Subject: Air-operated angle valve for our high-vacuum lines

We build pumping and gauge lines for high-vacuum machines, and we need a small right-angle shut-off valve: bellows-sealed, opened by compressed air, and shut by itself if air or current fails. We expect to take 3,000 a year. It should be a middle-priced product.

Both ports are KF16 flanges to ISO 2861, at right angles, each face 40 mm from the other port's axis. Open, the valve should pass at least 4 l/s of air in molecular flow. It works from 1e-8 mbar to 2 bar absolute. When shut it must hold 2 bar absolute at either port against vacuum at the other, and the vacuum side must survive 4 bar absolute in a fault. We bake the line at 80 °C.

The machine offers air at 3 to 7 bar gauge in a 4 mm tube, and a 24 V DC signal. Our cable ends in a round screwed plug with six poles and earth. We want a dry contact for "shut" and another for "open", with neither made in mid-stroke, and "shut" made only once the seal touches. A fitter must also be able to see by eye whether a valve is open. Opening may take 0.2 s and shutting 0.3 s. The valve should last five million cycles.

Valves stand side by side at 50 mm pitch, so each must be narrower than that. It may reach 125 mm beyond the side port's axis, away from the axial port, and 45 mm above the axial port's axis on the side away from the side port, before tube and plug are fitted. It hangs on its flanges, so keep it under 0.55 kg. Seals must be changeable with the valve's body left in the line.

The maker is a vacuum-component shop that machines and welds stainless steel. Any tooling has to pay for itself at our volume, and one fitter assembles and sets each valve at a bench with hand tools.

## Design

**What the duty asks**

The hardest shut case is 2 bar under the valve plate with vacuum behind it. The hardest open case is full lift on 3 bar of air. Together they fix spring and piston. The limits on width, height and length then fix where everything else goes.

**Decisions**

1. **Gas path.** A flat seat with a 16 mm throat lies at the inner end of the axial port, and the plate lifts 8 mm into the chamber. The gap round the seat is then π × 16 × 8 = 402 mm², twice the throat's 201 mm². At 4 mm the two would only be equal, and less of the side port would lie in front of the plate. The open plate still covers part of that port, and the 26 mm chamber leaves only 1.6 mm round the 22.8 mm plate, so the chamber is widened toward the port. A plain 17 mm tube 80 mm long passes about 5.8 l/s; with the bend and plate I estimate 4.5 l/s.

2. **One-piece body.** Stainless 304, drop forged with both stubs.
   - Milled from solid, it needs a block of 64 × 57.5 × 35 mm, about 1.0 kg, for a body under 0.2 kg.
   - Welded from tubes and a block, it gains vacuum seams to test close to faces that must stay true.
   - A forging die can be spread over 3,000 a year. It asks for 3.5° draft and stock on every sealing face.

3. **Seat seal.** An FKM O-ring 16 x 2 sits in a dovetail in the plate. The groove is 1.55 mm deep, so the ring stands 0.45 mm proud and the plate's metal face stops the squeeze at 22%. A slot across the face vents the groove.

4. **Bellows.** Edge-welded AM350, a stainless steel that can be hardened, 20 mm outside, 40 folds, 25.7 mm long when shut. It rests at mid-stroke, so each of the 80 diaphragms moves 4/80 = 0.05 mm either way. A formed bellows working over a fifth of its length would need 40 mm. That puts the open valve at 124 mm of the 125 allowed, which leaves under 1 mm to spare. The bellows' inside breathes to air through the bonnet ring and a groove in the cylinder, so nothing slides in vacuum.

5. **Closing spring.** 2.3 mm wire, 28 mm outside, 4.2 N/mm: 131 N shut and 165 N open. Shut, the bellows helps by 18 N (177 mm² × 0.1 MPa), while its own stiffness takes 3 N and friction an estimated 25 N. That leaves 121 N. Two bar under the 18 mm seal ring lifts with 51 N, so 70 N remain, or 1.2 N per mm of seal.

6. **Piston bore.** Opening needs 165 (spring) + 3 (bellows) + 18 (vacuum) + 25 (friction) = 211 N. A 32 mm bore less the 7.85 mm stem gives 756 mm² × 0.3 MPa, or just over 226 N. A 30 mm bore gives 198 N and would stall.

7. **Actuator metal.** Cylinder, piston, cap, air block and board rail are aluminium 6061, about 85 g together. In steel they would weigh about 250 g and bring the valve to roughly 0.63 kg. The bore is hard anodised.

8. **Two bushes, one moving column.** Stem, piston and flag rod are screwed into one column. It runs in an acetal bush in the cylinder floor and a lined bush in the cap, on either side of the piston. The rod's head is the piston's nut. Its red tip stands 7.3 mm out of the box when the valve is open.

9. **Controls above and below the axis.** Pilot and switches on either side of the 35.5 mm cylinder would make at least 35.5 + 10 + 6.4 + 4 = 56 mm, too wide for the pitch. So the pilot lies on top, and the switches sit below the flag rod, just past the barrel's end. Stood upright, the 26 mm pilot and a 2 mm wall would reach 45.8 mm above the axis. Lying along the barrel, it stays under the roof, and the air fitting is the highest point. Short drillings join pilot and cylinder, which helps the timing.

10. **End signals.** Two cams slide on the rod, and each presses one roller switch with a 45° ramp over about the last 3 mm of its stroke. Neither signals at mid-stroke. Each is set to switch 0.4 mm before its end. The seal touches at 0.45 mm, so "shut" follows contact if the ring's cord is at its nominal size. Sliding cams let the fitter take up the scatter of the switches.

11. **Box.** Two PC-ABS V0 mouldings with 2 mm walls. The receptacle is clamped to the housing alone, so it can be wired and tightened with the cover off.

**Making**

- Body: forge, tumble, turn, mill. Seat, chamber and bonnet recess are turned in one chucking.
- Plate, bonnet ring, stem: turned 316L. The stem is also ground.
- Cylinder: milled and turned from square bar, with lead-ins wherever an air seal passes an edge.
- Piston, cap, flag rod, guide bush: turned from bar.
- Air block: milled, with straight drillings that meet and need no plugs.
- Cams and rail: sawn from section and flat bar. One cam serves either way round.
- Housing and cover: injection moulded with 1° draft. Only the housing needs a slide.
- Bellows: diaphragms stamped from AM350 strip, edge welded, then sent out for hardening before the bellows is welded to plate and ring. Closing spring: coiled wire with closed ends. Board: etched and soldered.
- Bought: O-rings, pilot valve, fitting, silencer, switches, receptacle, rod bush, circlip and screws.

**Assembly**

1. Weld stem and bellows to the plate, and the bellows to the bonnet ring; helium test.
2. Put stem seal and bush into the cylinder, then pass the stem through.
3. Fit piston, seals, washer and flag rod at 2 Nm. A blade in the plate's slot takes the torque, so the bellows isn't twisted.
4. Add spring, cap, circlip and seat ring.
5. Lay the bonnet O-ring in the body's mouth and bolt the actuator on with four M3 screws.
6. Fit air block and pilot, cams, rail and board. Set each cam at its end of the stroke.
7. Fit housing, receptacle, wiring and earth, then the cover. Test for leaks, timing and signals.

**Check against the brief**

| Target | Verdict |
|---|---|
| KF16 ports, faces at 40 mm | Met |
| 4 l/s | To be tested; estimate 4.5 |
| 1e-8 mbar; 2 bar either way when shut | To be tested. With 2 bar under the plate the squeeze eases to about 20%, just off the metal stop |
| 4 bar absolute | To be tested. Body hoop stress is 0.3 × 13/1.5 = 2.6 MPa; the bellows is the limit, at an estimated 285 MPa. Annealed 316L may yield from about 170 MPa, so the diaphragms are of hardened AM350, which yields at about 1000 MPa, 3.5 times the estimate. Thicker ones would be stiffer and eat into the 15 N in hand on 3 bar. The two end welds are made after hardening and are softer, so the test must cover them |
| 80 °C bake | To be tested, once the ratings of pilot and switches are known to allow it |
| Opens on 3 bar | To be tested; 15 N in hand, resting on the friction estimate |
| Shuts if air or current fails | Met: the pilot is closed at rest and vents the cylinder, and the spring leaves 121 N to shut the plate, or 70 N against 2 bar |
| 7 bar air | Met: barrel hoop stress 0.7 × 16/1.65 = 6.8 MPa; the pilot is rated for 8 bar and the fitting for 10 |
| 4 mm tube, 24 V, six-pole and earth plug | Met for tube and current: 4 mm fitting, 24 V DC coil. The receptacle has six pins and earth, but the buyer must still name the plug's thread and pin layout |
| 0.2 s and 0.3 s | To be tested. One opening takes 6 cm³ × 4 = 24 cm³ of free air, 0.07 s at an estimated 20 l/min. But the piston needs 211/756 = 0.28 MPa, and so near 3 bar the flow drops well below that; filling and venting times must be worked out from the pilot's flow curve |
| Five million cycles | To be tested; the fatigue of the bellows' diaphragms and of the closing spring, whose wire works at about 800 to 1000 MPa, must be worked out before release, and the switches' life confirmed by their maker |
| End signals | To be tested; "shut" has only 0.05 mm in hand, and on opening it drops out later by the switch's differential. The ring's cord tolerance, about ±0.08 mm, is more than that, so the "shut" cam must be set nearer the end of its stroke; how near has to be worked out before release |
| Open valve visible by eye | Met: red tip 7.3 mm out |
| Under 50 mm wide | Met: 41.7 mm over the housing's screw heads |
| 125 mm reach | Met: 109.8 mm with the flag out |
| 45 mm above the axis | Met: 40.5 mm at the fitting |
| Under 0.55 kg | Met: about 0.46 kg from the pieces' volumes |
| Seals changed in the line | Missed in a row at 50 mm pitch: the screws of cover and housing face the neighbouring valves, about 8 mm away, so no screwdriver reaches them. Met where both broad sides are free; cover, wire tie, receptacle and housing come off before the four body screws. Before release the box must be changed so that it comes away with the actuator, with the body screws reached through its free end. Three things have to be worked out: an opening that passes the body's 35 mm flange, where the present one is about 31 by 30 mm; a clear way for the key, where the end bosses now stand and wires run close by; and a hold that keeps the loosened screws from dropping into the box |
| Middle price | Not costed; nor is it shown yet that forging die and moulds pay for themselves at 3,000 a year |

One more point is open: the box lies 7.5 mm behind the side flange's face, so a clamp reaching further back than that would foul it. The buyer must be asked which clamp the line uses; if it reaches further, the box's underside must be raised.

The model doesn't yet have the new box due before release: it still has the one that must come off before the body screws.

design.py (build123d, millimetres) builds the pieces and their assembly, and ends with product, the parts list, where each made piece names the folder of its shop programs. Its other words: bodies: what moves as one, the first standing still; joins: how the copies of a body hold; joints: a tree, each at 0 in the pose drawn; after: joints that move first; loose: taken away before the rest moves; flexible: thin and springy; stops: copies that meet at the end of a range; followers: pushed along until they touch; springs: their two ends; order: each copy with the way it comes from, and how far; show: about six seconds of the product at work; stands: false if it is held, hung or bolted down; mounted: what a wall, door or bench holds; along: threaded on before the wire is fixed; part_of: the larger machine; yearly: how many are made in a year; spec: the ratings, loads, sizes and flows of such a product; harnesses: wires and cables with their ends, holds and runs, cut to length. Part 1 of 2:

FILE: design.py
"""Pneumatic bellows-sealed angle valve, DN 16 ISO-KF: air opens it, a spring shuts it.

Round pieces are built along their own z. Sizes that end in _AT are stations along
the valve's axis, counted from the side port's axis toward the actuator.
"""
import math

from build123d import *


# Flanges to ISO 2861, KF16
KF_D, KF_RIM, KF_TAPER, KF_REACH = 30, 3, 15, 40
KF_RECESS_D, KF_RECESS, PORT_D, RIM_EDGE = 17.2, 2.5, 17, 0.2
TUBE_D, ROOT_R = 20, 0.5
KF_BACK = KF_RIM + (KF_D - TUBE_D) / 2 * math.tan(math.radians(KF_TAPER))

# Shipping caps and label
DUST_D, DUST_H, DUST_WALL, DUST_ROUND = 32, 6, 1, 0.8
BEAD, BEAD_START = 0.4, DUST_WALL + KF_RIM
AXIS_H = KF_REACH + DUST_WALL
LABEL_L, LABEL_W, LABEL_T, LABEL_R, LABEL_AT = 14, 20, 0.1, 1.5, -1

# Body
CUBE, CUBE_AT, CUBE_R, BLEND_R = 29.5, -16, 3, 1
CUBE_RIDGE, RIDGE_R, CUBE_TOP, FORGE_DRAFT = 30.5, 10, 14.5, 3.5  # the forging's draft and parting ridge
FLANGE_W, CORNER_R, FLANGE_AT, MOUTH_AT, BOLT_PITCH = 35, 3, 19.4, 24, 29.5  # flange for four M3
CHAMBER_D, SEAT_AT, THROAT_D, THROAT_L = 26, -8.6, 16, 1
RELIEF_R, RELIEF_OFF, RELIEF_L = 7, 5.8, 16  # the chamber widens toward the side port
AXIAL_BORE, SIDE_BORE = KF_REACH + SEAT_AT - THROAT_L, 28.5  # the side bore stops short of the seal's track
MOUTH_SEAL_D, MOUTH_SEAL = 30, 1.15  # for an O-ring 26 x 1.5

# Plate, stem, bellows and bonnet ring
STROKE = 8
PLATE_D, PLATE_T, PLATE_BEVEL, STEM_SOCKET = 22.8, 3.5, 0.9, 1.2
DOVE_D, DOVE_DEPTH, DOVE_MOUTH, DOVE_FLOOR = 18, 1.55, 1.85, 3.3  # dovetail for an O-ring 16 x 2
DOVE_LAND, DOVE_R, DOVE_LIP_R, SLOT_W, SLOT_DEPTH = 0.25, 0.1, 0.2, 1.6, 1.3
BELLOWS_D, BELLOWS_BORE, LIP_BORE, LIP_H = 20, 10, 18.4, 0.8  # weld lips at both ends
BONNET_D, BONNET_T, BONNET_BORE, SPIGOT_D, SPIGOT_H = 33, 2, 9, 25.9, 1.8
BONNET_RECESS_D, BREATHER_D, BREATHER_R = 19, 1.5, 8
BONNET_H = LIP_H + SPIGOT_H + BONNET_T
BELLOWS_AT, BONNET_AT = SEAT_AT + PLATE_T + LIP_H, MOUTH_AT - SPIGOT_H - LIP_H
BELLOWS_L = BONNET_AT - BELLOWS_AT
STEM_HOLE, STEM_D, TAIL_D, TAIL_PITCH, TAIL_THREAD = 7.9, 7.85, 5, 0.8, 9.5
STEM_AT, EDGE = SEAT_AT + PLATE_T - STEM_SOCKET, 0.5
LEAD, LEAD_L = 0.4, 1.3  # 17 degree lead-in wherever an air seal passes an edge

# Cylinder and what is in it
SQUARE, BARREL_D, BORE_D, FLOOR_AT, BARREL_AT, END_AT = 35.5, 35.3, 32, 34, 39, 71.8
REGISTER_D, VENT_W, VENT_DEPTH = 33.2, 2.5, 3
GLAND_D, GLAND_W, FLOOR_HOLE = 11.4, 2.5, 8.2  # for an O-ring 7.5 x 2 behind the bush
CLIP_AT, CLIP_T, CLIP_GROOVE_D, CLIP_GROOVE_W = 68, 1.2, 33.7, 1.3  # DIN 472
BUSH_D, BUSH_L, BUSH_FLANGE_D, BUSH_FLANGE, BUSH_BORE = 11.48, 4.5, 13.5, 1.5, 8  # pressed in, the bore closes by 0.08
BUSH_AT, BONNET_RECESS = MOUTH_AT + BONNET_T, BUSH_FLANGE + 0.1  # the bonnet ring shuts the bush in
PISTON_AT, PISTON_D, PISTON_T, HUB_D, HUB_H, PISTON_BORE = 35, 31.6, 5, 23, 2.5, 5.1
RING_ROOT_D, RING_GROOVE_W = 28.4, 2.6  # a greased O-ring 28 x 2, squeezed 10% for little drag
HUB_SEAL_D, HUB_SEAL = 6.6, 1.3  # for an O-ring 5 x 1
SPRING_D, SPRING_WIRE = 28, 2.3
CAP_D, CAP_POCKET_D, CAP_WALL, CAP_BOSS_D, CAP_VENT_R = 31.9, 29, 1.2, 13, 9.5
ROD_HOLE, ROD_BUSH_D, ROD_BUSH_L = 6, 8, 4
DECK, PISTON_H = SQUARE / 2, PISTON_T + HUB_H
SPRING_AT, WASHER_AT = PISTON_AT + PISTON_T, PISTON_AT + PISTON_H
CAP_AT = SPRING_AT + STROKE
CAP_L, SPRING_L = CLIP_AT - CAP_AT, CLIP_AT - CAP_WALL - SPRING_AT
CAP_H = CAP_L - CAP_WALL + ROD_BUSH_L
SHANK_L = PISTON_AT - STEM_AT
STEM_L = SHANK_L + PISTON_H + TAIL_THREAD
FLOOR_Z, BASE_L, CYLINDER_L = FLOOR_AT - MOUTH_AT, BARREL_AT - MOUTH_AT, END_AT - MOUTH_AT
GLAND_Z, CLIP_GROOVE_Z = BONNET_T + BUSH_L + GLAND_W, CLIP_AT + CLIP_T - CLIP_GROOVE_W - MOUTH_AT
WASHER_T = 1  # ISO 7089, M5

# Flag rod, whose head is the piston's nut, and its two cams with 45 degree ramps
ROD_AT, FLAG_AT, ROD_D, HEAD_D, HEAD_L, ROD_FLATS, FLATS_L = WASHER_AT + WASHER_T, 101.8, 5.97, 9, 14, 5, 6
ROD_L = FLAG_AT - ROD_AT
CAM_L, CAM_W, CAM_TOP, RAMP_TOP, RAMP = 5, 14, 4.5, -4, 4.6
CAM_SECTION = [(-CAM_L / 2, RAMP_TOP - RAMP), (CAM_L / 2 - RAMP, RAMP_TOP - RAMP), (CAM_L / 2, RAMP_TOP), (CAM_L / 2, CAM_TOP), (-CAM_L / 2, CAM_TOP)]

# Air block (its origin: the middle of the lower edge of the pilot's face) and pilot valve
FITTING_AT, FITTING_D, FITTING_H = 27, 8, 13.7
BLOCK_L, BLOCK_W, BLOCK_H = 19, 22, 9
AIR_D, AIR_PITCH, AIR_H, INLET_AT = 1.6, 5, 3.2, 34.8  # supply, cylinder and exhaust ports in a row
AIR_SEAL_D, AIR_SEAL = 4, 0.75  # for O-rings 2 x 1
SILENCER_AT, SILENCER_H, SILENCER_HEAD, AIR_THREAD = 25.2, 3.8, 4, 4
BLOCK_SCREW_YS, BLOCK_SINK_D, BLOCK_SINK = (1.5, 7.9), 4.8, 2.7
FITTING_X, INLET_X, SILENCER_X = FITTING_AT - BARREL_AT, INLET_AT - BARREL_AT, SILENCER_AT - BARREL_AT
LONG_PASSAGE, SHORT_PASSAGE = 0.3 - FITTING_X, 0.8 - INLET_X
PILOT_T, PILOT_W, PILOT_L, PILOT_FOOT, PILOT_PITCH = 10, 12, 26, 4, 17

# Housing and cover (their own x is the valve's axis, y is up, z is the mould's pull)
BOX_FROM, BOX_TO, BOX_HALF, BOX_TOP, BOX_BOTTOM, ARCH, BOX_ROUND = 11, 102.5, 20, 26, -28, 4.5, 1
WALL, DRAFT, PIN_DRAFT, PLAY = 2, 1, 0.01, 0.2
BOX_FLOOR = BOX_HALF - WALL
SEAM, PINHOLE, PINHOLE_D = 0.4, (27, -13), 1.2
SCREWS = [(15, 22), (15, -24), (98, 11), (98, -16.5)]
SINK_D, SINK = 6, 2.8
BOSS_D, SCREW_HOLE, SCREW_PILOT, SCREW_LEAD, SCREW_DEPTH, CORE_DEPTH = 5.8, 3.1, 2.3, 1, 9, 9.5
RIB, SADDLE_AT, SADDLE_W, PAD_D, PAD_PITCH = 1.1, 65, 20, 8, 13  # where the box bears on the cylinder
WINDOW_D, EXHAUST_D, POST, POST_D = 7, 5.5, (87, 8), 3
TONGUE, TONGUE_H = 0.9, 1.5
TONGUES = [(49, BOX_TOP + ARCH - WALL + TONGUE / 2, 28), (57, BOX_BOTTOM - ARCH + WALL - TONGUE / 2, 76)]

# Receptacle
SOCKET_AT, SOCKET_SEAT, SOCKET_FLANGE_D, SOCKET_FLANGE = 82, 28, 27, 3
SOCKET_THREAD_D, SOCKET_THREAD_H, SOCKET_NOSE_D, SOCKET_H = 22, 7.5, 17, 11.5
SOCKET_NECK_D, SOCKET_NECK, SOCKET_FLATS, PIN_CIRCLE, PIN_TAIL = 20, 6.5, 18.6, 9, 10
NUT_D, NUT_H, FORK_L = 25, 3, 8

# Roller switches, 20 x 10: they switch with the lever at 5 degrees, and bottom at 2
SWITCH_L, SWITCH_T, SWITCH_H, SWITCH_FOOT, LEGS, LEG_HOLE = 19.8, 6.4, 10.2, 2.9, (-8, 0.8, 8), 1.5
LEVER_L, LEVER_W, LEVER_T, PLUNGER_X, ROLLER_D, ROLLER_RISE = 16, 3.6, 0.3, -2.5, 4.8, 3.4
SWITCH_PIVOT = Vector(-8.6, 7.6, SWITCH_T / 2)
LEVER_FREE, LEVER_PRESSED, LEVER_STOP = 12.5, 3.8, 2  # each cam is set to switch 0.4 before the stroke ends
PRESSED = LEVER_FREE - LEVER_PRESSED

# Board (its origin lies under the valve's axis, midway between the switches) on a rail from the cylinder
BOARD_AT, BOARD_END, BOARD_BACK, BOARD_L, BOARD_W, BOARD_T, BOARD_R = 83.4, 11, 8, 42, 25, 1.6, 1
SWITCH_X, SWITCH_Y = 1.2, -4  # the OPEN switch; the SHUT one is turned half round
RAIL_FROM, RAIL_TO, RAIL_W, RAIL_T, RAIL_PITCH, BOARD_SCREWS_AT = 26.5, 69.5, 12.7, 6.35, 6.4, (56.5, 66)
BOARD_TOP = -DECK - RAIL_T
BOARD_SEAT = BOARD_TOP - BOARD_T
HINGE = Vector(SWITCH_X + SWITCH_PIVOT.X, SWITCH_Y, BOARD_TOP + SWITCH_FOOT + SWITCH_PIVOT.Y)
ROLLER = HINGE + Vector(LEVER_L, 0, ROLLER_RISE).rotate(Axis.Y, -LEVER_PRESSED)
CAM_X = ROLLER.X - ROLLER.Z + RAMP_TOP - CAM_L / 2 - ROLLER_D / math.sqrt(2)  # a cam's middle when it has pressed its roller
CAMS_AT = (BOARD_AT - CAM_X, BOARD_AT + CAM_X - STROKE)

# Tapped holes: thread, pitch, depth of thread, depth of the drilled hole
AIR_TAP, PILOT_TAP, BLOCK_TAP = (5, 0.8, 5.4, 6.8), (2, 0.4, 4.8, 6), (2.5, 0.45, 6.5, 7.7)
BASE_TAP, ROD_TAP, CAM_TAP = (3, 0.5, 6.6, 8), (TAIL_D, TAIL_PITCH, 10, 11.5), (2.5, 0.45, CAM_W + 1, CAM_W + 2)
TAPS_AT, EARTH_Y = 30, -10.2  # all screws go into the cylinder's floor
BOLT_D, BOLT_HOLE = 3, 3.4

CUT = Mode.SUBTRACT
UP = (Align.CENTER, Align.CENTER, Align.MIN)


def disc(d, z0, z1, mode=Mode.ADD):
    """A round step or bore from z0 to z1."""
    with Locations((0, 0, (z0 + z1) / 2)):
        Cylinder(d / 2, abs(z1 - z0), mode=mode)


def drilled(d, depth):
    """A blind hole with its 118 degree point, down from z = 0."""
    point = d / 2 / math.tan(math.radians(59))
    disc(d, -depth, 0, CUT)
    with Locations((0, 0, -depth - point)):
        Cone(0, d / 2, point, align=UP, mode=CUT)


def tapped(d, pitch, thread, depth):
    drilled(d - pitch, depth)
    disc(d, -thread, 0, CUT)


def cored(d, mouth, floor, mode=CUT):
    """A moulded hole that is d across at its floor, with draft toward its mouth."""
    depth = abs(mouth - floor)
    with on_face((0, 0, floor), (0, 0, mouth - floor)):
        Cone(d / 2, d / 2 + depth * PIN_DRAFT, depth, align=UP, mode=mode)


def lead_in(d, z, way):
    """Widens a bore of diameter d toward its mouth at z, which opens along z times way."""
    with on_face((0, 0, z), (0, 0, -way)):
        Cone(d / 2 + LEAD, d / 2, LEAD_L, align=UP, mode=CUT)


def on_face(origin, normal):
    return Locations(Plane(origin, z_dir=normal))


def half_section(*points):
    with BuildSketch(Plane.XZ) as section:
        Polygon(*points, align=None)
    return section.sketch


def rim(part, d, z):
    """The round edge of that diameter at that height."""
    return [e for e in part.edges().filter_by(GeomType.CIRCLE) if abs(2 * e.radius - d) < 0.001 and abs(e.arc_center.Z - z) < 0.001]


# ---- Vacuum side

PORTS = [Plane.XY.offset(-KF_REACH), Plane((KF_REACH, 0, 0), x_dir=(0, 0, 1), z_dir=(-1, 0, 0))]  # the body's two seal faces, z inward


def body_form():
    """The cube and its two tubes as forged. The dies part at y = 0."""
    with BuildPart() as form:
        with Locations((0, 0, CUBE_AT)):
            Box(CUBE_RIDGE, CUBE / 2, MOUTH_AT - CUBE_AT, align=(Align.CENTER, Align.MIN, Align.MIN))
        draft(form.faces().filter_by(Axis.Y, reverse=True).sort_by(Axis.Z)[:-1], Plane.ZX, FORGE_DRAFT)
        mirror(about=Plane.XZ)
        fillet([e for e in form.edges() if abs(e.center().Y) < 1 and e.center().Z < FLANGE_AT], RIDGE_R)
        fillet([e for e in form.edges() if abs(e.center().Y) > CUBE_R and e.center().Z < FLANGE_AT], CUBE_R)
        with Locations(*PORTS):
            disc(TUBE_D, KF_RIM, KF_REACH)
        fillet(form.edges(Select.NEW), BLEND_R)
    return form.part


def make_body():
    slope = math.tan(math.radians(FORGE_DRAFT))
    with BuildPart() as kf_flange:
        revolve(half_section((0, 0), (KF_D / 2, 0), (KF_D / 2, KF_RIM), (TUBE_D / 2, KF_BACK), (TUBE_D / 2, 2 * KF_BACK), (0, 2 * KF_BACK)))
        fillet(rim(kf_flange, TUBE_D, KF_BACK), ROOT_R)
        chamfer(rim(kf_flange, KF_D, 0), RIM_EDGE)
    with BuildPart() as body:
        with BuildSketch(Plane.YZ):  # bolt flange; its back keeps the forging's draft
            Polygon((0, FLANGE_AT), (FLANGE_W / 2, FLANGE_AT + slope * FLANGE_W / 2), (FLANGE_W / 2, MOUTH_AT), (0, MOUTH_AT), align=None)
            mirror(about=Plane.YZ)
        extrude(amount=FLANGE_W / 2, both=True)
        fillet(body.edges().filter_by(Axis.Z), CORNER_R)
        add(body_form())
        for port, depth in zip(PORTS, (AXIAL_BORE, SIDE_BORE)):
            with Locations(port):
                add(kf_flange.part)
                disc(PORT_D, 0, depth, CUT)
                disc(KF_RECESS_D, 0, KF_RECESS, CUT)  # takes the KF16 centring ring
        disc(THROAT_D, SEAT_AT - THROAT_L, SEAT_AT, CUT)
        disc(CHAMBER_D, SEAT_AT, MOUTH_AT, CUT)
        with BuildSketch():  # leads the gas round the open plate
            with Locations((RELIEF_OFF, 0)):
                SlotCenterToCenter(2 * RELIEF_OFF, 2 * RELIEF_R, rotation=90)
        extrude(amount=RELIEF_L / 2, both=True, mode=CUT)
        disc(MOUTH_SEAL_D, MOUTH_AT - MOUTH_SEAL, MOUTH_AT, CUT)
        with GridLocations(BOLT_PITCH, BOLT_PITCH, 2, 2):
            disc(BOLT_D, FLANGE_AT, MOUTH_AT, CUT)
        with Locations((-CUBE_TOP, 0, FLANGE_AT)):  # the top is milled flat for the label
            Box(1, CUBE, FLANGE_AT - CUBE_AT, align=(Align.MAX, Align.CENTER, Align.MAX), mode=CUT)
    return body.part


def make_valve_plate():
    with BuildPart() as plate:
        disc(PLATE_D, 0, PLATE_T)
        chamfer(rim(plate, PLATE_D, PLATE_T), PLATE_BEVEL)
        disc(BELLOWS_D, PLATE_T, PLATE_T + LIP_H)
        disc(LIP_BORE, PLATE_T, PLATE_T + LIP_H, CUT)
        disc(STEM_HOLE, PLATE_T - STEM_SOCKET, PLATE_T, CUT)
        with BuildSketch(Plane.XZ) as dovetail:
            flank = [(DOVE_MOUTH / 2, 0), (DOVE_MOUTH / 2, DOVE_LAND), (DOVE_FLOOR / 2, DOVE_DEPTH)]
            with Locations((DOVE_D / 2, 0)):
                Polygon(*flank, *[(-x, z) for x, z in reversed(flank)], align=None)
            fillet(dovetail.vertices().group_by(Axis.Y)[-1], DOVE_R)
        revolve(mode=CUT)
        fillet(rim(plate, DOVE_D - DOVE_MOUTH, 0) + rim(plate, DOVE_D + DOVE_MOUTH, 0), DOVE_LIP_R)
        Box(KF_D, SLOT_W, SLOT_DEPTH, align=UP, mode=CUT)  # vents both corners of the dovetail; a blade in it holds the stem for tightening
    return plate.part


def make_bellows():
    with BuildPart() as bellows:
        disc(BELLOWS_D, 0, BELLOWS_L)
        disc(BELLOWS_BORE, 0, BELLOWS_L, CUT)
    return bellows.part


def make_bonnet_ring():
    with BuildPart() as ring:
        disc(BELLOWS_D, 0, LIP_H)
        disc(SPIGOT_D, LIP_H, LIP_H + SPIGOT_H)
        disc(BONNET_D, LIP_H + SPIGOT_H, BONNET_H)
        disc(LIP_BORE, 0, LIP_H, CUT)
        disc(BONNET_BORE, 0, BONNET_H, CUT)
        disc(BONNET_RECESS_D, BONNET_H - BONNET_RECESS, BONNET_H, CUT)
        with Locations((BREATHER_R, 0)):
            Hole(BREATHER_D / 2)
    return ring.part


# ---- Actuator

def make_stem():
    with BuildPart() as stem:
        disc(STEM_D, 0, SHANK_L - LEAD_L)
        with Locations((0, 0, SHANK_L - LEAD_L)):
            Cone(STEM_D / 2, STEM_D / 2 - LEAD, LEAD_L, align=UP)
        disc(TAIL_D, SHANK_L, STEM_L)
        chamfer(rim(stem, STEM_D, 0), RIM_EDGE)
        chamfer(rim(stem, TAIL_D, STEM_L), EDGE)
    return stem.part


def make_cylinder():
    """Its own -x is the top, where the air block sits."""
    with BuildPart() as cylinder:
        with BuildSketch():
            RectangleRounded(SQUARE, SQUARE, CORNER_R)
            with GridLocations(BOLT_PITCH, BOLT_PITCH, 2, 2):
                Circle(BOLT_HOLE / 2, mode=CUT)
        extrude(amount=BASE_L)
        disc(BARREL_D, BASE_L, CYLINDER_L)
        disc(BORE_D, FLOOR_Z, CYLINDER_L, CUT)
        disc(CLIP_GROOVE_D, CLIP_GROOVE_Z, CLIP_GROOVE_Z + CLIP_GROOVE_W, CUT)
        disc(FLOOR_HOLE, 0, FLOOR_Z, CUT)
        disc(GLAND_D, 0, GLAND_Z, CUT)
        disc(REGISTER_D, 0, BONNET_T, CUT)
        lead_in(BORE_D, CYLINDER_L, 1)
        lead_in(BORE_D, CLIP_GROOVE_Z, 1)
        lead_in(GLAND_D, BONNET_T, -1)
        with BuildSketch():  # the bellows breathes here
            SlotCenterPoint((DECK, 0), (BREATHER_R, 0), VENT_W)
        extrude(amount=VENT_DEPTH, mode=CUT)
        with on_face((-DECK, 0, INLET_AT - MOUTH_AT), (-1, 0, 0)):
            drilled(AIR_D, SQUARE - BORE_D)
        z = TAPS_AT - MOUTH_AT
        for y in BLOCK_SCREW_YS:
            with on_face((-DECK, y, z), (-1, 0, 0)):
                tapped(*BLOCK_TAP)
        for y in (EARTH_Y, -RAIL_PITCH / 2, RAIL_PITCH / 2):
            with on_face((DECK, y, z), (1, 0, 0)):
                tapped(*BASE_TAP)
        for x in (-PAD_PITCH / 2, PAD_PITCH / 2):
            with on_face((x, DECK, z), (0, 1, 0)):
                tapped(*BASE_TAP)
    return cylinder.part


def make_guide_bush():
    with BuildPart() as bush:
        disc(BUSH_FLANGE_D, -BUSH_FLANGE, 0)
        disc(BUSH_D, 0, BUSH_L)
        disc(BUSH_BORE, -BUSH_FLANGE, BUSH_L, CUT)
    return bush.part


def make_piston():
    with BuildPart() as piston:
        disc(PISTON_D, 0, (PISTON_T - RING_GROOVE_W) / 2)
        disc(RING_ROOT_D, 0, PISTON_T)
        disc(PISTON_D, (PISTON_T + RING_GROOVE_W) / 2, PISTON_T)
        disc(HUB_D, PISTON_T, PISTON_H)  # centres the spring
        chamfer(rim(piston, HUB_D, PISTON_H), EDGE)
        disc(PISTON_BORE, 0, PISTON_H, CUT)
        disc(HUB_SEAL_D, PISTON_H - HUB_SEAL, PISTON_H, CUT)
    return piston.part


def make_spring():
    with BuildPart() as spring:
        disc(SPRING_D, 0, SPRING_L)
        disc(SPRING_D - 2 * SPRING_WIRE, 0, SPRING_L, CUT)
    return spring.part


def make_cylinder_cap():
    """A cup round the spring; its skirt stops the piston, and its boss guides the rod."""
    with BuildPart() as cap:
        disc(CAP_D, 0, CAP_L)
        disc(CAP_BOSS_D, CAP_L, CAP_H)
        disc(CAP_POCKET_D, 0, CAP_L - CAP_WALL, CUT)
        disc(ROD_BUSH_D, 0, CAP_H, CUT)
        chamfer(rim(cap, CAP_D, 0) + rim(cap, ROD_BUSH_D, CAP_H), EDGE)
        with Locations((CAP_VENT_R, 0)):  # the spring's room breathes here
            Hole(VENT_W / 2)
    return cap.part


def make_flag_rod():
    with BuildPart() as rod:
        disc(HEAD_D, 0, HEAD_L)
        disc(ROD_D, HEAD_L, ROD_L)
        chamfer(rim(rod, ROD_D, ROD_L), EDGE)
        with on_face((0, 0, 0), (0, 0, -1)):
            tapped(*ROD_TAP)
        with BuildSketch(Plane.XY.offset(ROD_L)):  # spanner flats
            with GridLocations(0, ROD_FLATS + ROD_D, 1, 2):
                Rectangle(ROD_D, ROD_D)
        extrude(amount=-FLATS_L, mode=CUT)
    return rod.part


def make_cam():
    """It slides along the rod, its own x, until its set screw is tightened."""
    with BuildPart() as cam:
        extrude(half_section(*CAM_SECTION), CAM_W / 2, both=True)
        with Locations(Plane.YZ):
            Hole(ROD_HOLE / 2)
        with Locations(Plane.XZ):
            Hole(CAM_TAP[0] / 2)
    return cam.part


def make_air_block():
    with BuildPart() as block:
        Box(BLOCK_L, BLOCK_W, BLOCK_H, align=(Align.MAX, Align.CENTER, Align.MIN))
        for y, depth in ((-AIR_PITCH, LONG_PASSAGE), (0, SHORT_PASSAGE), (AIR_PITCH, LONG_PASSAGE)):
            with on_face((0, y, AIR_H), (1, 0, 0)):
                drilled(AIR_D, depth)
                disc(AIR_SEAL_D, -AIR_SEAL, 0, CUT)
        with Locations((FITTING_X, -AIR_PITCH, BLOCK_H)):  # supply, M5
            tapped(*AIR_TAP)
        with on_face((SILENCER_X, BLOCK_W / 2, SILENCER_H), (0, 1, 0)):  # exhaust, M5
            tapped(*AIR_TAP)
        with on_face((INLET_X, 0, 0), (0, 0, -1)):  # to the cylinder
            drilled(AIR_D, AIR_H + 1)
            disc(AIR_SEAL_D, -AIR_SEAL, 0, CUT)
        for side in (-1, 1):
            with on_face((0, side * PILOT_PITCH / 2, PILOT_T / 2), (1, 0, 0)):
                tapped(*PILOT_TAP)
        with Locations(*[(TAPS_AT - BARREL_AT, y, BLOCK_H) for y in BLOCK_SCREW_YS]):
            CounterBoreHole((BLOCK_TAP[0] + PLAY) / 2, BLOCK_SINK_D / 2, BLOCK_SINK)
    return block.part


def make_board_rail():
    with BuildPart() as rail:
        with Locations(((RAIL_FROM + RAIL_TO) / 2, 0)):
            Box(RAIL_TO - RAIL_FROM, RAIL_W, RAIL_T, align=UP)
        with Locations((TAPS_AT, -RAIL_PITCH / 2), (TAPS_AT, RAIL_PITCH / 2)):
            Hole((BOLT_D + PLAY) / 2)
        with Locations(*[(at, 0) for at in BOARD_SCREWS_AT]):
            Hole(BOLT_D / 2)
    return rail.part


def make_board():
    with BuildPart() as board:
        with BuildSketch():
            with Locations((BOARD_END, BOARD_BACK)):
                RectangleRounded(BOARD_L, BOARD_W, BOARD_R, align=Align.MAX)
        extrude(amount=BOARD_T)
        with Locations(*[(side * (SWITCH_X + x), side * SWITCH_Y) for side in (-1, 1) for x in LEGS]):
            Hole(LEG_HOLE / 2)
        with Locations(*[(at - BOARD_AT, 0) for at in BOARD_SCREWS_AT]):
            Hole((BOLT_D + PLAY) / 2)
    return board.part


# ---- Mouldings and label

def box_form(inset=0):
    """One half of the box as a solid: arched above and below, drafted at the ends."""
    top, bottom = BOX_TOP - inset, BOX_BOTTOM + inset
    with BuildPart() as form:
        with BuildSketch(Plane.YZ):
            with BuildLine():
                upper = ThreePointArc((top, -BOX_HALF), (top + ARCH, 0), (top, BOX_HALF))
                lower = ThreePointArc((bottom, -BOX_HALF), (bottom - ARCH, 0), (bottom, BOX_HALF))
                Line(upper @ 0, lower @ 0)
                Line(upper @ 1, lower @ 1)
            make_face()
        extrude(amount=BOX_TO + 1, dir=(1, 0, 0))
        with BuildSketch():
            with Locations(((BOX_FROM + BOX_TO) / 2, 0)):
                Rectangle(BOX_TO - BOX_FROM - 2 * inset, 4 * BOX_TOP)
        extrude(amount=BOX_HALF - inset, taper=DRAFT, mode=Mode.INTERSECT)
        fillet([e for e in form.edges() if e.center().Z > 1], BOX_ROUND)
    return form.part


def outer_pins(d, depth):
    """The holes that lead in from the broad side, one at each screw."""
    with BuildPart() as pins:
        with Locations(*SCREWS):
            cored(d, BOX_HALF, BOX_HALF - depth, Mode.ADD)
    return pins.part


def half_shell():
    """What housing and cover have in common."""
    with BuildPart() as shell:
        add(box_form())
        add(box_form(WALL), mode=CUT)
        with BuildSketch():  # screw bosses, joined to the end walls
            for x, y in SCREWS:
                with Locations((x + math.copysign(WALL, x - BARREL_AT), y)):
                    SlotCenterToCenter(2 * WALL, BOSS_D)
        extrude(amount=BOX_FLOOR, taper=-DRAFT / 2)
        with BuildSketch(Plane.XY.offset(BOX_FLOOR / 2)):  # saddle for the barrel
            with Locations((SADDLE_AT, 0)):
                Rectangle(RIB, SADDLE_W)
        extrude(amount=BOX_FLOOR / 2, taper=-DRAFT / 2)
        add(box_form(), mode=Mode.INTERSECT)
        with Locations(Plane.YZ):
            disc(BARREL_D, BARREL_AT, END_AT, CUT)
            disc(WINDOW_D, BOX_TO - 2 * WALL, BOX_TO, CUT)  # the flag comes out here
        with BuildSketch(Plane.YZ) as opening:  # round the body's neck
            Trapezoid(CUBE_RIDGE + 4 * PLAY, CUBE / 2 + 2 * PLAY, 90 - FORGE_DRAFT, align=(Align.CENTER, Align.MIN))
            fillet(opening.vertices().group_by(Axis.Y)[-1], CUBE_R)
        extrude(amount=MOUTH_AT, mode=CUT)
    return shell.part


def make_cover():
    with BuildPart() as cover:
        add(half_shell())
        with BuildSketch(Plane.XY.offset(BOX_HALF - SINK - WALL)):  # walls round the screw heads
            with Locations(*SCREWS):
                Circle(SINK_D / 2 + RIB + PLAY)
        extrude(amount=SINK, taper=-DRAFT)
        add(box_form(), mode=Mode.INTERSECT)
        with Locations(*SCREWS):
            cored(SCREW_HOLE, 0, BOX_HALF - SINK)
        add(outer_pins(SINK_D, SINK), mode=CUT)
        with BuildSketch(Plane.XZ.offset(-BOX_TOP)) as notch:  # round the air fitting
            with Locations((FITTING_AT, 0)):
                Trapezoid(FITTING_D + 4 * PLAY, AIR_PITCH + FITTING_D / 2 + 2 * PLAY, 90 - DRAFT, align=(Align.CENTER, Align.MIN))
            fillet(notch.vertices().group_by(Axis.Y)[-1], FITTING_D / 2 + PLAY)
        extrude(amount=-2 * ARCH, mode=CUT)
        with on_face((SOCKET_AT, SOCKET_SEAT, 0), (0, 1, 0)):  # round the receptacle's flange
            disc(SOCKET_FLANGE_D + 2 * PLAY, -ARCH, ARCH, CUT)
        with Locations(PINHOLE):  # the box breathes here
            cored(PINHOLE_D, BOX_FLOOR, BOX_HALF)
        for x, y, length in TONGUES:
            with Locations((x, y)):
                Box(length + 2 * PLAY, TONGUE + PLAY, TONGUE_H + PLAY, align=UP, mode=CUT)
    return cover.part


def socket_recess(height):
    """The receptacle's level seat and its slot, whose flats keep it from turning. A slide forms them."""
    seat = Plane((SOCKET_AT, SOCKET_SEAT, 0), x_dir=(0, 0, 1), z_dir=(0, 1, 0))
    with BuildPart() as recess:
        with Locations(seat):
            disc(SOCKET_FLANGE_D + 2 * PLAY, 0, height)
        with BuildSketch(seat):
            SlotCenterPoint((FORK_L, 0), (0, 0), SOCKET_NECK_D + PLAY)
            Rectangle(SOCKET_FLANGE_D, SOCKET_FLATS + PLAY, mode=Mode.INTERSECT)
            Circle(SOCKET_FLANGE_D / 2, mode=Mode.INTERSECT)
        extrude(amount=-WALL - PLAY)
    return recess.part


def make_housing():
    with BuildPart() as housing:
        add(half_shell().mirror(Plane.XY))
        underside = Plane((SOCKET_AT, SOCKET_SEAT - WALL, 0), x_dir=(1, 0, 0), z_dir=(0, 1, -PIN_DRAFT))
        with Locations(underside):  # pad under the receptacle
            Box(SOCKET_FLANGE_D + 2 * WALL, BOX_FLOOR, ARCH, align=(Align.CENTER, Align.MIN, Align.MIN))
        add(box_form().mirror(Plane.XY), mode=Mode.INTERSECT)
        with BuildSketch():  # the seam's shadow groove
            with Locations(((BOX_FROM + BOX_TO) / 2, (BOX_TOP + BOX_BOTTOM) / 2)):
                length, height = BOX_TO - BOX_FROM, BOX_TOP - BOX_BOTTOM + 2 * ARCH
                Rectangle(length + WALL, height + WALL)
                RectangleRounded(length - 2 * SEAM, height - 2 * SEAM, BOX_ROUND - SEAM, mode=CUT)
        extrude(amount=-SEAM, mode=CUT)
        with BuildSketch(underside):  # the pad goes on past the seam as a fork, so the nut is tightened with the cover off
            Circle(SOCKET_FLANGE_D / 2)
            Rectangle(2 * SOCKET_FLANGE_D, 2 * FORK_L, mode=Mode.INTERSECT)
        extrude(amount=WALL + PLAY)
        add(socket_recess(ARCH), mode=CUT)
        with Locations((TAPS_AT, -PAD_PITCH / 2), (TAPS_AT, PAD_PITCH / 2)):  # screwed to the cylinder here
            disc(PAD_D, -BOX_FLOOR, -DECK)
            cored(BOLT_HOLE, -DECK, -BOX_HALF)
        with Locations((SILENCER_AT, DECK + SILENCER_H)):  # a collar leads the exhaust out of the box
            mouth = -BLOCK_W / 2 - SILENCER_HEAD - PLAY
            cored(EXHAUST_D + 2 * RIB, -BOX_FLOOR, mouth, Mode.ADD)
            cored(EXHAUST_D, mouth, -BOX_HALF)
        with Locations(POST):  # the wires are tied to this post, clear of the cams
            cored(POST_D, -BOX_FLOOR, BOX_FLOOR - 1, Mode.ADD)
        for x, y, length in TONGUES:
            with Locations((x, y)):
                Box(length, TONGUE, TONGUE_H, align=UP)
        with Locations(*SCREWS):
            cored(SCREW_PILOT, 0, -SCREW_DEPTH)
            cored(SCREW_HOLE, 0, -SCREW_LEAD)
        add(outer_pins(SCREW_HOLE, CORE_DEPTH).mirror(Plane.XY), mode=CUT)  # the bosses are cored from behind
    return housing.part


def make_shipping_cap():
    r = KF_D / 2
    with BuildPart() as cap:
        revolve(half_section((0, 0), (DUST_D / 2 - 0.1, 0), (DUST_D / 2, DUST_H), (r + 0.1, DUST_H),
                             (r - BEAD, BEAD_START + 2 * BEAD), (r - BEAD, BEAD_START + BEAD), (r + 0.05, BEAD_START), (r, DUST_WALL), (0, DUST_WALL)))
        fillet(cap.edges().filter_by(GeomType.CIRCLE).group_by(Axis.Z)[0], DUST_ROUND)
    return cap.part


def make_label():
    with BuildPart() as label:
        with BuildSketch():
            RectangleRounded(LABEL_L, LABEL_W, LABEL_R)
        extrude(amount=LABEL_T)
    return label.part


# ---- Bought units and standard parts

def make_pilot_valve():
    with BuildPart() as valve:
        Box(PILOT_T, PILOT_PITCH + 4, PILOT_FOOT, align=UP)
        fillet(valve.edges().filter_by(Axis.Z), 4)
        Box(PILOT_T, PILOT_W, PILOT_L, align=UP)
        with GridLocations(0, PILOT_PITCH, 1, 2):
            Hole(1.1)
        with Locations(*[(PILOT_T / 2 - AIR_H, k * AIR_PITCH) for k in (-1, 0, 1)]):
            disc(AIR_D, 0, 3, CUT)
    return valve.part


def make_fitting_body():
    top = FITTING_H - 2
    with BuildPart() as body:
        disc(FITTING_D, 0, top)
        disc(AIR_TAP[0], -AIR_THREAD, 0)
        chamfer(rim(body, FITTING_D, top) + rim(body, AIR_TAP[0], -AIR_THREAD), 0.4)
        disc(2.5, -AIR_THREAD, top, CUT)
        disc(4.1, 1.5, top, CUT)  # for a 4 mm air tube
        disc(5.6, top - 5, top, CUT)
        disc(6.4, top - 5, top - 3, CUT)
    return body.part


def make_fitting_collar():
    with BuildPart() as collar:
        disc(5.6, FITTING_H - 6, FITTING_H)
        disc(6.3, FITTING_H - 6, FITTING_H - 5)
        disc(FITTING_D, FITTING_H - 1.2, FITTING_H)
        chamfer(rim(collar, FITTING_D, FITTING_H), 0.3)
        Hole(2.05)
    return collar.part


PINS = {str(k + 1): (PIN_CIRCLE / 2 * math.cos(math.radians(150 + 60 * k)), PIN_CIRCLE / 2 * math.sin(math.radians(150 + 60 * k))) for k in range(6)}
PINS["PE"] = (0, 0)


def make_receptacle():
    with BuildPart() as shell:
        with BuildSketch():
            Circle(SOCKET_NECK_D / 2)
            Rectangle(SOCKET_FLATS, SOCKET_FLANGE_D, mode=Mode.INTERSECT)
        extrude(amount=-SOCKET_NECK)
        disc(SOCKET_FLANGE_D, 0, SOCKET_FLANGE)
        disc(SOCKET_THREAD_D - 1.2, SOCKET_FLANGE, SOCKET_THREAD_H)
        disc(SOCKET_NOSE_D, SOCKET_THREAD_H, SOCKET_H)
        chamfer(rim(shell, SOCKET_FLANGE_D, SOCKET_FLANGE) + rim(shell, SOCKET_NOSE_D, SOCKET_H), EDGE)
        with Locations((0, 0, SOCKET_THREAD_H - 0.8), (0, 0, SOCKET_THREAD_H - 3)):  # round coupling thread as rings
            Torus(SOCKET_THREAD_D / 2 - 0.7, 0.7)
        disc(SOCKET_NOSE_D - 3, SOCKET_FLANGE, SOCKET_H, CUT)
        with Locations(*PINS.values()):
            Hole(0.75)
    return shell.part


def make_receptacle_pin():
    with BuildPart() as pin:
        disc(1.5, -PIN_TAIL, SOCKET_H - 1.5)
        fillet(rim(pin, 1.5, SOCKET_H - 1.5), 0.6)
    return pin.part


def make_ring_nut():
    with BuildPart() as nut:
        with BuildSketch():
            Circle(NUT_D / 2)
            Circle(SOCKET_NECK_D / 2, mode=CUT)
            with PolarLocations(NUT_D / 2, 6):  # for a hook spanner
                Rectangle(2.6, 3.5, mode=CUT)
        extrude(amount=NUT_H)
    return nut.part


def make_switch():
    """It lies on a broad side, its origin between the mounting holes, the lever toward +y and hinged at -x."""
    top = SWITCH_H - SWITCH_FOOT
    with BuildPart() as case:
        with Locations((0, top - SWITCH_H / 2)):
            Box(SWITCH_L, SWITCH_H, SWITCH_T, align=UP)
        chamfer(case.edges().filter_by(Axis.Z), 0.4)
        with GridLocations(9.5, 0, 2, 1):
            Hole(2.35 / 2)
        with Locations((PLUNGER_X, top - 1.4, SWITCH_T / 2)):
            Box(2.9, 2.8, 2.1, mode=CUT)
        with Locations(SWITCH_PIVOT):
            Cylinder(0.65, LEVER_W + 0.2, mode=CUT)
        with BuildSketch(Plane.XY.offset(SWITCH_T - 1.2)):  # joint of case and lid
            with Locations((0, top - SWITCH_H / 2)):
                Rectangle(SWITCH_L, SWITCH_H)
                Rectangle(SWITCH_L - 0.4, SWITCH_H - 0.4, mode=CUT)
        extrude(amount=0.15, mode=CUT)
    return case.part


def make_switch_lever():
    foot = SWITCH_H - SWITCH_FOOT - 1
    under = SWITCH_PIVOT.Y + (PLUNGER_X - SWITCH_PIVOT.X) * math.tan(math.radians(LEVER_FREE))
    with BuildPart() as lever:
        with Locations(Location(SWITCH_PIVOT, (0, 0, LEVER_FREE))):
            Cylinder(0.6, LEVER_W)
            Box(LEVER_L, LEVER_T, LEVER_W, align=(Align.MIN, Align.CENTER, Align.CENTER))
            with Locations(*[(LEVER_L, ROLLER_RISE / 2 + LEVER_T, side * (LEVER_W - LEVER_T) / 2) for side in (-1, 1)]):
                Box(2, ROLLER_RISE + 3 * LEVER_T, LEVER_T)
            with Locations((LEVER_L, ROLLER_RISE)):  # the roller turns on its pin, but is drawn as one with the lever
                Cylinder(ROLLER_D / 2, LEVER_W - 2 * LEVER_T)
        with on_face((PLUNGER_X, 0, SWITCH_T / 2), (0, 1, 0)):
            disc(2, foot, under - 0.1)
    return lever.part


def make_switch_legs():
    with BuildPart() as legs:
        with Locations(*[(x, -SWITCH_FOOT, SWITCH_T / 2) for x in LEGS]):
            Box(0.5, 3.5, 1.2, align=(Align.CENTER, Align.MAX, Align.CENTER))
    return legs.part


def make_circlip():
    outer, width, lug, gap = CLIP_GROOVE_D / 2, 3.2, 5.4, 6.6
    with BuildPart() as ring:
        with BuildSketch():
            Circle(outer)
            with Locations((0, -0.2 * width)):
                Circle(outer - 0.8 * width, mode=CUT)
            with Locations((0, lug / 2 - outer)):
                RectangleRounded(gap + 2 * lug, lug + 1, 1.5)
            Circle(outer, mode=Mode.INTERSECT)
            Rectangle(gap, 2 * outer, align=(Align.CENTER, Align.MAX), mode=CUT)
            with Locations(*[(side * (gap + lug) / 2, 3.7 - outer) for side in (-1, 1)]):
                Circle(1.25, mode=CUT)
        extrude(amount=CLIP_T)
    return ring.part


def make_socket_screw(d, length, head, key, button=False):
    """A cap or button head screw; without a head, a set screw."""
    top = 0.55 * d if button else d if head else 0
    with BuildPart() as screw:
        disc(d, -length, 0)
        chamfer(rim(screw, d, -length), 0.12 * d)
        if head:
            disc(head, 0, top)
        if button:
            fillet(rim(screw, head, top), 0.85 * top)
        with BuildSketch(Plane.XY.offset(top)):
            RegularPolygon(key / 2, 6, major_radius=False)
        extrude(amount=-0.65 * key, mode=CUT)
    return screw.part


def make_tapping_screw(d, length, head, height):
    with BuildPart() as screw:
        revolve(half_section((0, -length), (0.1 * d, -length), (d / 2, 0.8 * d - length), (d / 2, 0), (head / 2, 0), (head / 2, height), (0, height)))
        fillet(rim(screw, head, height), 0.5 * height)
        with BuildSketch(Plane.XY.offset(height)):
            Rectangle(d, d / 4)
            Rectangle(d / 4, d)
        extrude(amount=-0.55 * height, mode=CUT)
    return screw.part


def make_washer(bore, d, thickness):
    with BuildPart() as washer:
        disc(d, 0, thickness)
        Hole(bore / 2)
    return washer.part


def make_silencer():
    """Its head seats on the air block, and the air leaves through a porous disc in the head's face."""
    with BuildPart() as silencer:
        with BuildSketch():
            RegularPolygon(3.5, 6, major_radius=False)
        extrude(amount=SILENCER_HEAD)
        disc(AIR_TAP[0], -AIR_THREAD, SILENCER_HEAD + 1)
        disc(3, -AIR_THREAD, SILENCER_HEAD - 1, CUT)
    return silencer.part


def make_o_ring(bore, cord):
    with BuildPart() as ring:
        Torus((bore + cord) / 2, cord / 2)
    return ring.part


# ---- The valve, shut, standing on its side port

def point(x, y=0, z=0):
    return [x, y, AXIS_H + z]


def along(x, y=0, z=0):
    """Places a piece with its own z along the valve's axis."""
    return Location(tuple(point(x, y, z)), (0, 90, 0))


def upright(x, y=0, z=0):
    return Location(tuple(point(x, y, z)))


def facing(x, y=0, z=0, way=1):
    """Places a piece with its own z toward the cover, or with way -1 away from it."""
    return Location(tuple(point(x, y, z)), (way * 90, 0, 0))


def hinge_point(side):
    """Side -1 is the SHUT switch, side 1 the OPEN one."""
    return point(BOARD_AT + side * HINGE.X, side * HINGE.Y, HINGE.Z)


def hinged(side, pressed=0):
    """Places a piece of a switch by its lever's hinge."""
    return Location(Plane(hinge_point(side), x_dir=(side, 0, 0), z_dir=(0, -side, 0))) * Rotation(0, 0, -pressed) * Location(-SWITCH_PIVOT)

SIDES = (-1, 1)
LUG_T, LOCK_T, SET_SCREW_L = 0.8, 0.4, 4  # the earth wire's ring terminal; a toothed washer
EARTH_SEAT = upright(TAPS_AT, EARTH_Y, -DECK - LUG_T - LOCK_T)
RAIL_SEATS = [upright(TAPS_AT, side * RAIL_PITCH / 2, BOARD_TOP - LOCK_T) for side in SIDES]
NUT_SEAT = Location(Plane(point(SOCKET_AT, 0, SOCKET_SEAT - WALL), x_dir=(1, 0, 0), z_dir=(0, -PIN_DRAFT, -1)))  # the thread's play takes up the draft
BOARD_SEATS = [upright(at, 0, BOARD_SEAT - LOCK_T) for at in BOARD_SCREWS_AT]

if __name__ == "__main__":
    shipping_cap, cam, port_ring = make_shipping_cap(), make_cam(), make_o_ring(2, 1)
    switch, lever, legs, pin = make_switch(), make_switch_lever(), make_switch_legs(), make_receptacle_pin()
    lock_washer = make_washer(3.2, 6, LOCK_T)  # drawn flat and without its teeth
    body_screw, block_screw, pilot_screw = make_socket_screw(3, 25, 5.5, 2.5), make_socket_screw(2.5, 12, 4.5, 2), make_socket_screw(2, 8, 3.8, 1.5)
    cover_screw, rail_screw, button_screw = make_tapping_screw(2.9, 25, 5.5, 2.4), make_socket_screw(3, 12, 5.5, 2.5), make_socket_screw(3, 8, 5.7, 2, button=True)
    set_screw, over = make_socket_screw(CAM_TAP[0], SET_SCREW_L, 0, 1.3), Rotation(180, 0, 0)
    assembly = Compound(children=[
        along(0) * make_body(),  # Body-1
        along(SEAT_AT) * make_valve_plate(),  # Valve plate-1
        along(SEAT_AT + DOVE_DEPTH / 2) * make_o_ring(16, 2),  # Seat O-ring-1
        along(STEM_AT) * make_stem(),  # Stem-1
        along(BELLOWS_AT) * make_bellows(),  # Bellows-1
        along(BONNET_AT) * make_bonnet_ring(),  # Bonnet ring-1
        along(MOUTH_AT - MOUTH_SEAL / 2) * make_o_ring(26, 1.5),  # Bonnet O-ring-1
        along(MOUTH_AT) * make_cylinder(),  # Cylinder-1
        along(BUSH_AT) * make_guide_bush(),  # Guide bush-1
        along(BUSH_AT + BUSH_L + GLAND_W / 2) * make_o_ring(7.5, 2),  # Stem O-ring-1
        along(PISTON_AT) * make_piston(),  # Piston-1
        along(PISTON_AT + PISTON_T / 2) * make_o_ring(28, 2),  # Piston O-ring-1
        along(WASHER_AT - HUB_SEAL / 2) * make_o_ring(5, 1),  # Hub O-ring-1
        along(WASHER_AT) * make_washer(5.3, 10, WASHER_T),  # Piston washer-1
        along(ROD_AT) * make_flag_rod(),  # Flag rod-1
        along(SPRING_AT) * make_spring(),  # Closing spring-1
        along(CAP_AT) * make_cylinder_cap(),  # Cylinder cap-1
        along(CLIP_AT - CAP_WALL) * make_washer(ROD_HOLE, ROD_BUSH_D, ROD_BUSH_L),  # Rod bush-1
        along(CLIP_AT) * make_circlip(),  # Circlip-1
        upright(CAMS_AT[0]) * Rotation(0, 0, 180) * cam,  # Cam-1
        upright(CAMS_AT[1]) * cam,  # Cam-2
        *[facing(at, -ROD_D / 2 - SET_SCREW_L) * set_screw for at in CAMS_AT],  # Cam screw
        *[along(BARREL_AT) * place * lock_washer for place in GridLocations(BOLT_PITCH, BOLT_PITCH, 2, 2)],  # Lock washer
        *[along(BARREL_AT + LOCK_T) * place * body_screw for place in GridLocations(BOLT_PITCH, BOLT_PITCH, 2, 2)],  # Body screw
        upright(BARREL_AT, 0, DECK) * make_air_block(),  # Air block-1
        upright(INLET_AT, 0, DECK + AIR_SEAL / 2) * port_ring,  # Port O-ring-1
        *[along(BARREL_AT - AIR_SEAL / 2, k * AIR_PITCH, DECK + AIR_H) * port_ring for k in (-1, 0, 1)],  # Port O-ring
        *[upright(TAPS_AT, y, DECK + BLOCK_H - BLOCK_SINK) * block_screw for y in BLOCK_SCREW_YS],  # Block screw
        facing(SILENCER_AT, BLOCK_W / 2, DECK + SILENCER_H, -1) * make_silencer(),  # Silencer-1
        along(BARREL_AT, 0, DECK + PILOT_T / 2) * make_pilot_valve(),  # Pilot valve-1
        *[along(BARREL_AT + PILOT_FOOT, k * PILOT_PITCH / 2, DECK + PILOT_T / 2) * pilot_screw for k in (-1, 1)],  # Pilot screw
        upright(FITTING_AT, -AIR_PITCH, DECK + BLOCK_H) * make_fitting_body(),  # Air fitting-1
        upright(FITTING_AT, -AIR_PITCH, DECK + BLOCK_H) * make_fitting_collar(),  # Air fitting collar-1
        *[seat * lock_washer for seat in (EARTH_SEAT, *RAIL_SEATS, *BOARD_SEATS)],  # Lock washer
        EARTH_SEAT * over * make_socket_screw(3, 6, 5.5, 2.5),  # Earth screw-1
        upright(0, 0, BOARD_TOP) * make_board_rail(),  # Board rail-1
        *[seat * over * rail_screw for seat in RAIL_SEATS],  # Rail screw
        *[seat * over * button_screw for seat in BOARD_SEATS],  # Board screw
        facing(0) * make_housing(),  # Housing-1
        *[facing(TAPS_AT, BOX_HALF, side * PAD_PITCH / 2, -1) * button_screw for side in SIDES],  # Housing screw
        facing(0) * make_cover(),  # Cover-1
        *[facing(x, SINK - BOX_HALF, z) * cover_screw for x, z in SCREWS],  # Cover screw
        upright(BOARD_AT, 0, BOARD_SEAT) * make_board(),  # Board-1
        *[hinged(side) * switch for side in SIDES],  # Position switch
        *[hinged(side) * legs for side in SIDES],  # Switch legs
        hinged(-1, PRESSED) * lever,  # Switch lever-1
        hinged(1) * lever,  # Switch lever-2
        upright(SOCKET_AT, 0, SOCKET_SEAT) * make_receptacle(),  # Receptacle-1
        *[upright(SOCKET_AT + x, y, SOCKET_SEAT) * pin for x, y in PINS.values()],  # Receptacle pin
        NUT_SEAT * make_ring_nut(),  # Receptacle nut-1
        upright(LABEL_AT, 0, CUBE_TOP) * make_label(),  # Label-1
        along(-AXIS_H) * shipping_cap,  # Shipping cap-1
        upright(0, 0, -AXIS_H) * shipping_cap,  # Shipping cap-2
    ])


def copies(name, last, first=1):
    return [f"{name}-{k}" for k in range(first, last + 1)]


def put(names, way, travel):
    return {"put": [names] if isinstance(names, str) else names, "from": way, "travel": travel}


def thread(male, d, pitch, z0, z1):
    return [{"male": male, "d": d, "pitch": pitch, "from": [0, 0, z0], "to": [0, 0, z1]}]


def solder_cups(*names):
    cups = {name: point(SOCKET_AT + PINS[name][0], PINS[name][1], SOCKET_SEAT - PIN_TAIL) for name in names}
    return {"on": "Receptacle-1", "by": "solder", "at": [sum(v) / len(v) for v in zip(*cups.values())], "out": BELOW, "pins": cups}


LEFT, RIGHT, FRONT, BACK, ABOVE, BELOW = [-1, 0, 0], [1, 0, 0], [0, -1, 0], [0, 1, 0], [0, 0, 1], [0, 0, -1]
FITTING = "push-in pneumatic fitting M5, 4 mm tube, straight, round body with inside hexagon, 10 bar"
RECEPTACLE = "round panel connector, 6 pins + PE, solder cups, M20 ring nut, 250 V, 5 A"
SWITCH = "subminiature microswitch with lever, roller, 20 x 10, 5 A, PCB"  # rated 250 V AC

product = {
    "name": "Pneumatic bellows-sealed angle valve DN 16 ISO-KF",
    "yearly": 3000,
    "pieces": {
        "Body": {"folder": "body", "material": "stainless steel 304", "finish": "matt stainless steel"},
        "Valve plate": {"folder": "valve_plate", "material": "stainless steel 316L", "finish": "stainless steel"},
        "Stem": {"folder": "stem", "material": "stainless steel 316L", "finish": "stainless steel",
                 "threads": thread(True, TAIL_D, TAIL_PITCH, STEM_L - TAIL_THREAD, STEM_L)},
        "Bellows": {"folder": "bellows", "material": "stainless steel AM350", "finish": "stainless steel"},  # hardened once its diaphragms are welded
        "Bonnet ring": {"folder": "bonnet_ring", "material": "stainless steel 316L", "finish": "stainless steel"},
        "Cylinder": {"folder": "cylinder", "material": "aluminium 6061-T6", "finish": "anodised aluminium"},
        "Guide bush": {"folder": "guide_bush", "material": "acetal (POM)", "finish": "white plastic"},
        "Piston": {"folder": "piston", "material": "aluminium 6061-T6", "finish": "aluminium"},
        "Closing spring": {"folder": "closing_spring", "material": "spring steel", "finish": "blackened steel"},
        "Cylinder cap": {"folder": "cylinder_cap", "material": "aluminium 6061-T6", "finish": "aluminium"},
        "Flag rod": {"folder": "flag_rod", "material": "aluminium 7075-T6", "finish": "red anodised aluminium", "threads": thread(False, TAIL_D, TAIL_PITCH, 0, ROD_TAP[2])},
        "Cam": {"folder": "cam", "material": "aluminium 6061-T6", "finish": "aluminium"},
        "Board rail": {"folder": "board_rail", "material": "aluminium 6061-T6", "finish": "aluminium"},
        "Air block": {"folder": "air_block", "material": "aluminium 6061-T6", "finish": "anodised aluminium"},
        "Board": {"folder": "board", "material": "FR4", "finish": "green plastic"},
        "Housing": {"folder": "housing", "material": "PC-ABS V0", "finish": "#e2e3d6 plastic"},
        "Cover": {"folder": "cover", "material": "PC-ABS V0", "finish": "#e2e3d6 plastic"},
        "Shipping cap": {"folder": "shipping_cap", "material": "LDPE", "finish": "#f2f2ea plastic", "flexible": True},
        "Label": {"folder": "label", "material": "PET", "finish": "white plastic"},
        "Seat O-ring": {"bought": "ORING 16x2", "material": "rubber FKM"},  # 70 Shore A: 87 N bring the plate to its metal stop
        "Bonnet O-ring": {"bought": "ORING 26x1.5", "material": "rubber FKM"},
        "Stem O-ring": {"bought": "ORING 7.5x2", "material": "rubber NBR"},
        "Piston O-ring": {"bought": "ORING 28x2", "material": "rubber NBR"},
        "Hub O-ring": {"bought": "ORING 5x1", "material": "rubber NBR"},
        "Port O-ring": {"bought": "ORING 2x1", "material": "rubber NBR"},
        "Piston washer": {"bought": "ISO7089 M5"},
        "Rod bush": {"bought": "wrapped composite bush 6 x 8 x 4", "material": "mild steel strip with sintered bronze and PTFE lining", "finish": "tin-plated steel", "grams": 0.66},
        "Circlip": {"bought": "bore circlip DIN 472 32 x 1.2, groove 33.7 x 1.3", "material": "spring steel", "finish": "blackened spring steel", "grams": 2.3, "flexible": True},
        "Body screw": {"bought": "ISO4762 M3x25", "material": "stainless steel 304", "finish": "stainless steel"},
        "Block screw": {"bought": "ISO4762 M2.5x12"},
        "Pilot screw": {"bought": "ISO4762 M2x8"},
        "Earth screw": {"bought": "ISO4762 M3x6"},
        "Rail screw": {"bought": "ISO4762 M3x12"},
        "Board screw": {"bought": "ISO7380 M3x8", "finish": "zinc steel"},
        "Housing screw": {"bought": "ISO7380 M3x8", "finish": "zinc steel"},
        "Cam screw": {"bought": "ISO4026 M2.5x4"},
        "Cover screw": {"bought": "TAPPING 2.9x25", "finish": "zinc steel"},
        "Lock washer": {"bought": "toothed lock washer DIN 6798 A, 3.2 x 6 x 0.4", "material": "stainless spring steel 301", "finish": "stainless steel", "grams": 0.06},
        "Silencer": {"bought": "flat exhaust silencer M5, hexagon 7, sintered bronze disc", "material": "brass", "finish": "brass", "grams": 1.5,
                     "threads": thread(True, *AIR_TAP[:2], 0, -AIR_THREAD)},
        "Pilot valve": {"bought": "pneumatic solenoid valve 3/2, 10 mm, flange mount, closed at rest, 24 V DC 1.6 W, 8 bar, with leads", "material": "pbt", "finish": "black plastic", "grams": 12},
        "Air fitting": {"bought": FITTING, "material": "brass", "finish": "nickel", "grams": 3.5, "threads": thread(True, *AIR_TAP[:2], 0, -AIR_THREAD)},  # its own sealing ring isn't drawn
        "Air fitting collar": {"bought": FITTING, "material": "pom", "finish": "black plastic", "grams": 0.15},
        "Position switch": {"bought": SWITCH, "material": "pbt", "finish": "black plastic", "grams": 1.3},
        "Switch legs": {"bought": SWITCH, "material": "brass", "finish": "silver-plated", "grams": 0.066},
        "Switch lever": {"bought": SWITCH, "material": "stainless steel 301", "finish": "stainless steel", "grams": 0.15},
        "Receptacle": {"bought": RECEPTACLE, "material": "PA6", "finish": "black plastic", "grams": 6, "threads": thread(True, SOCKET_NECK_D, 1, 0, -SOCKET_NECK)},
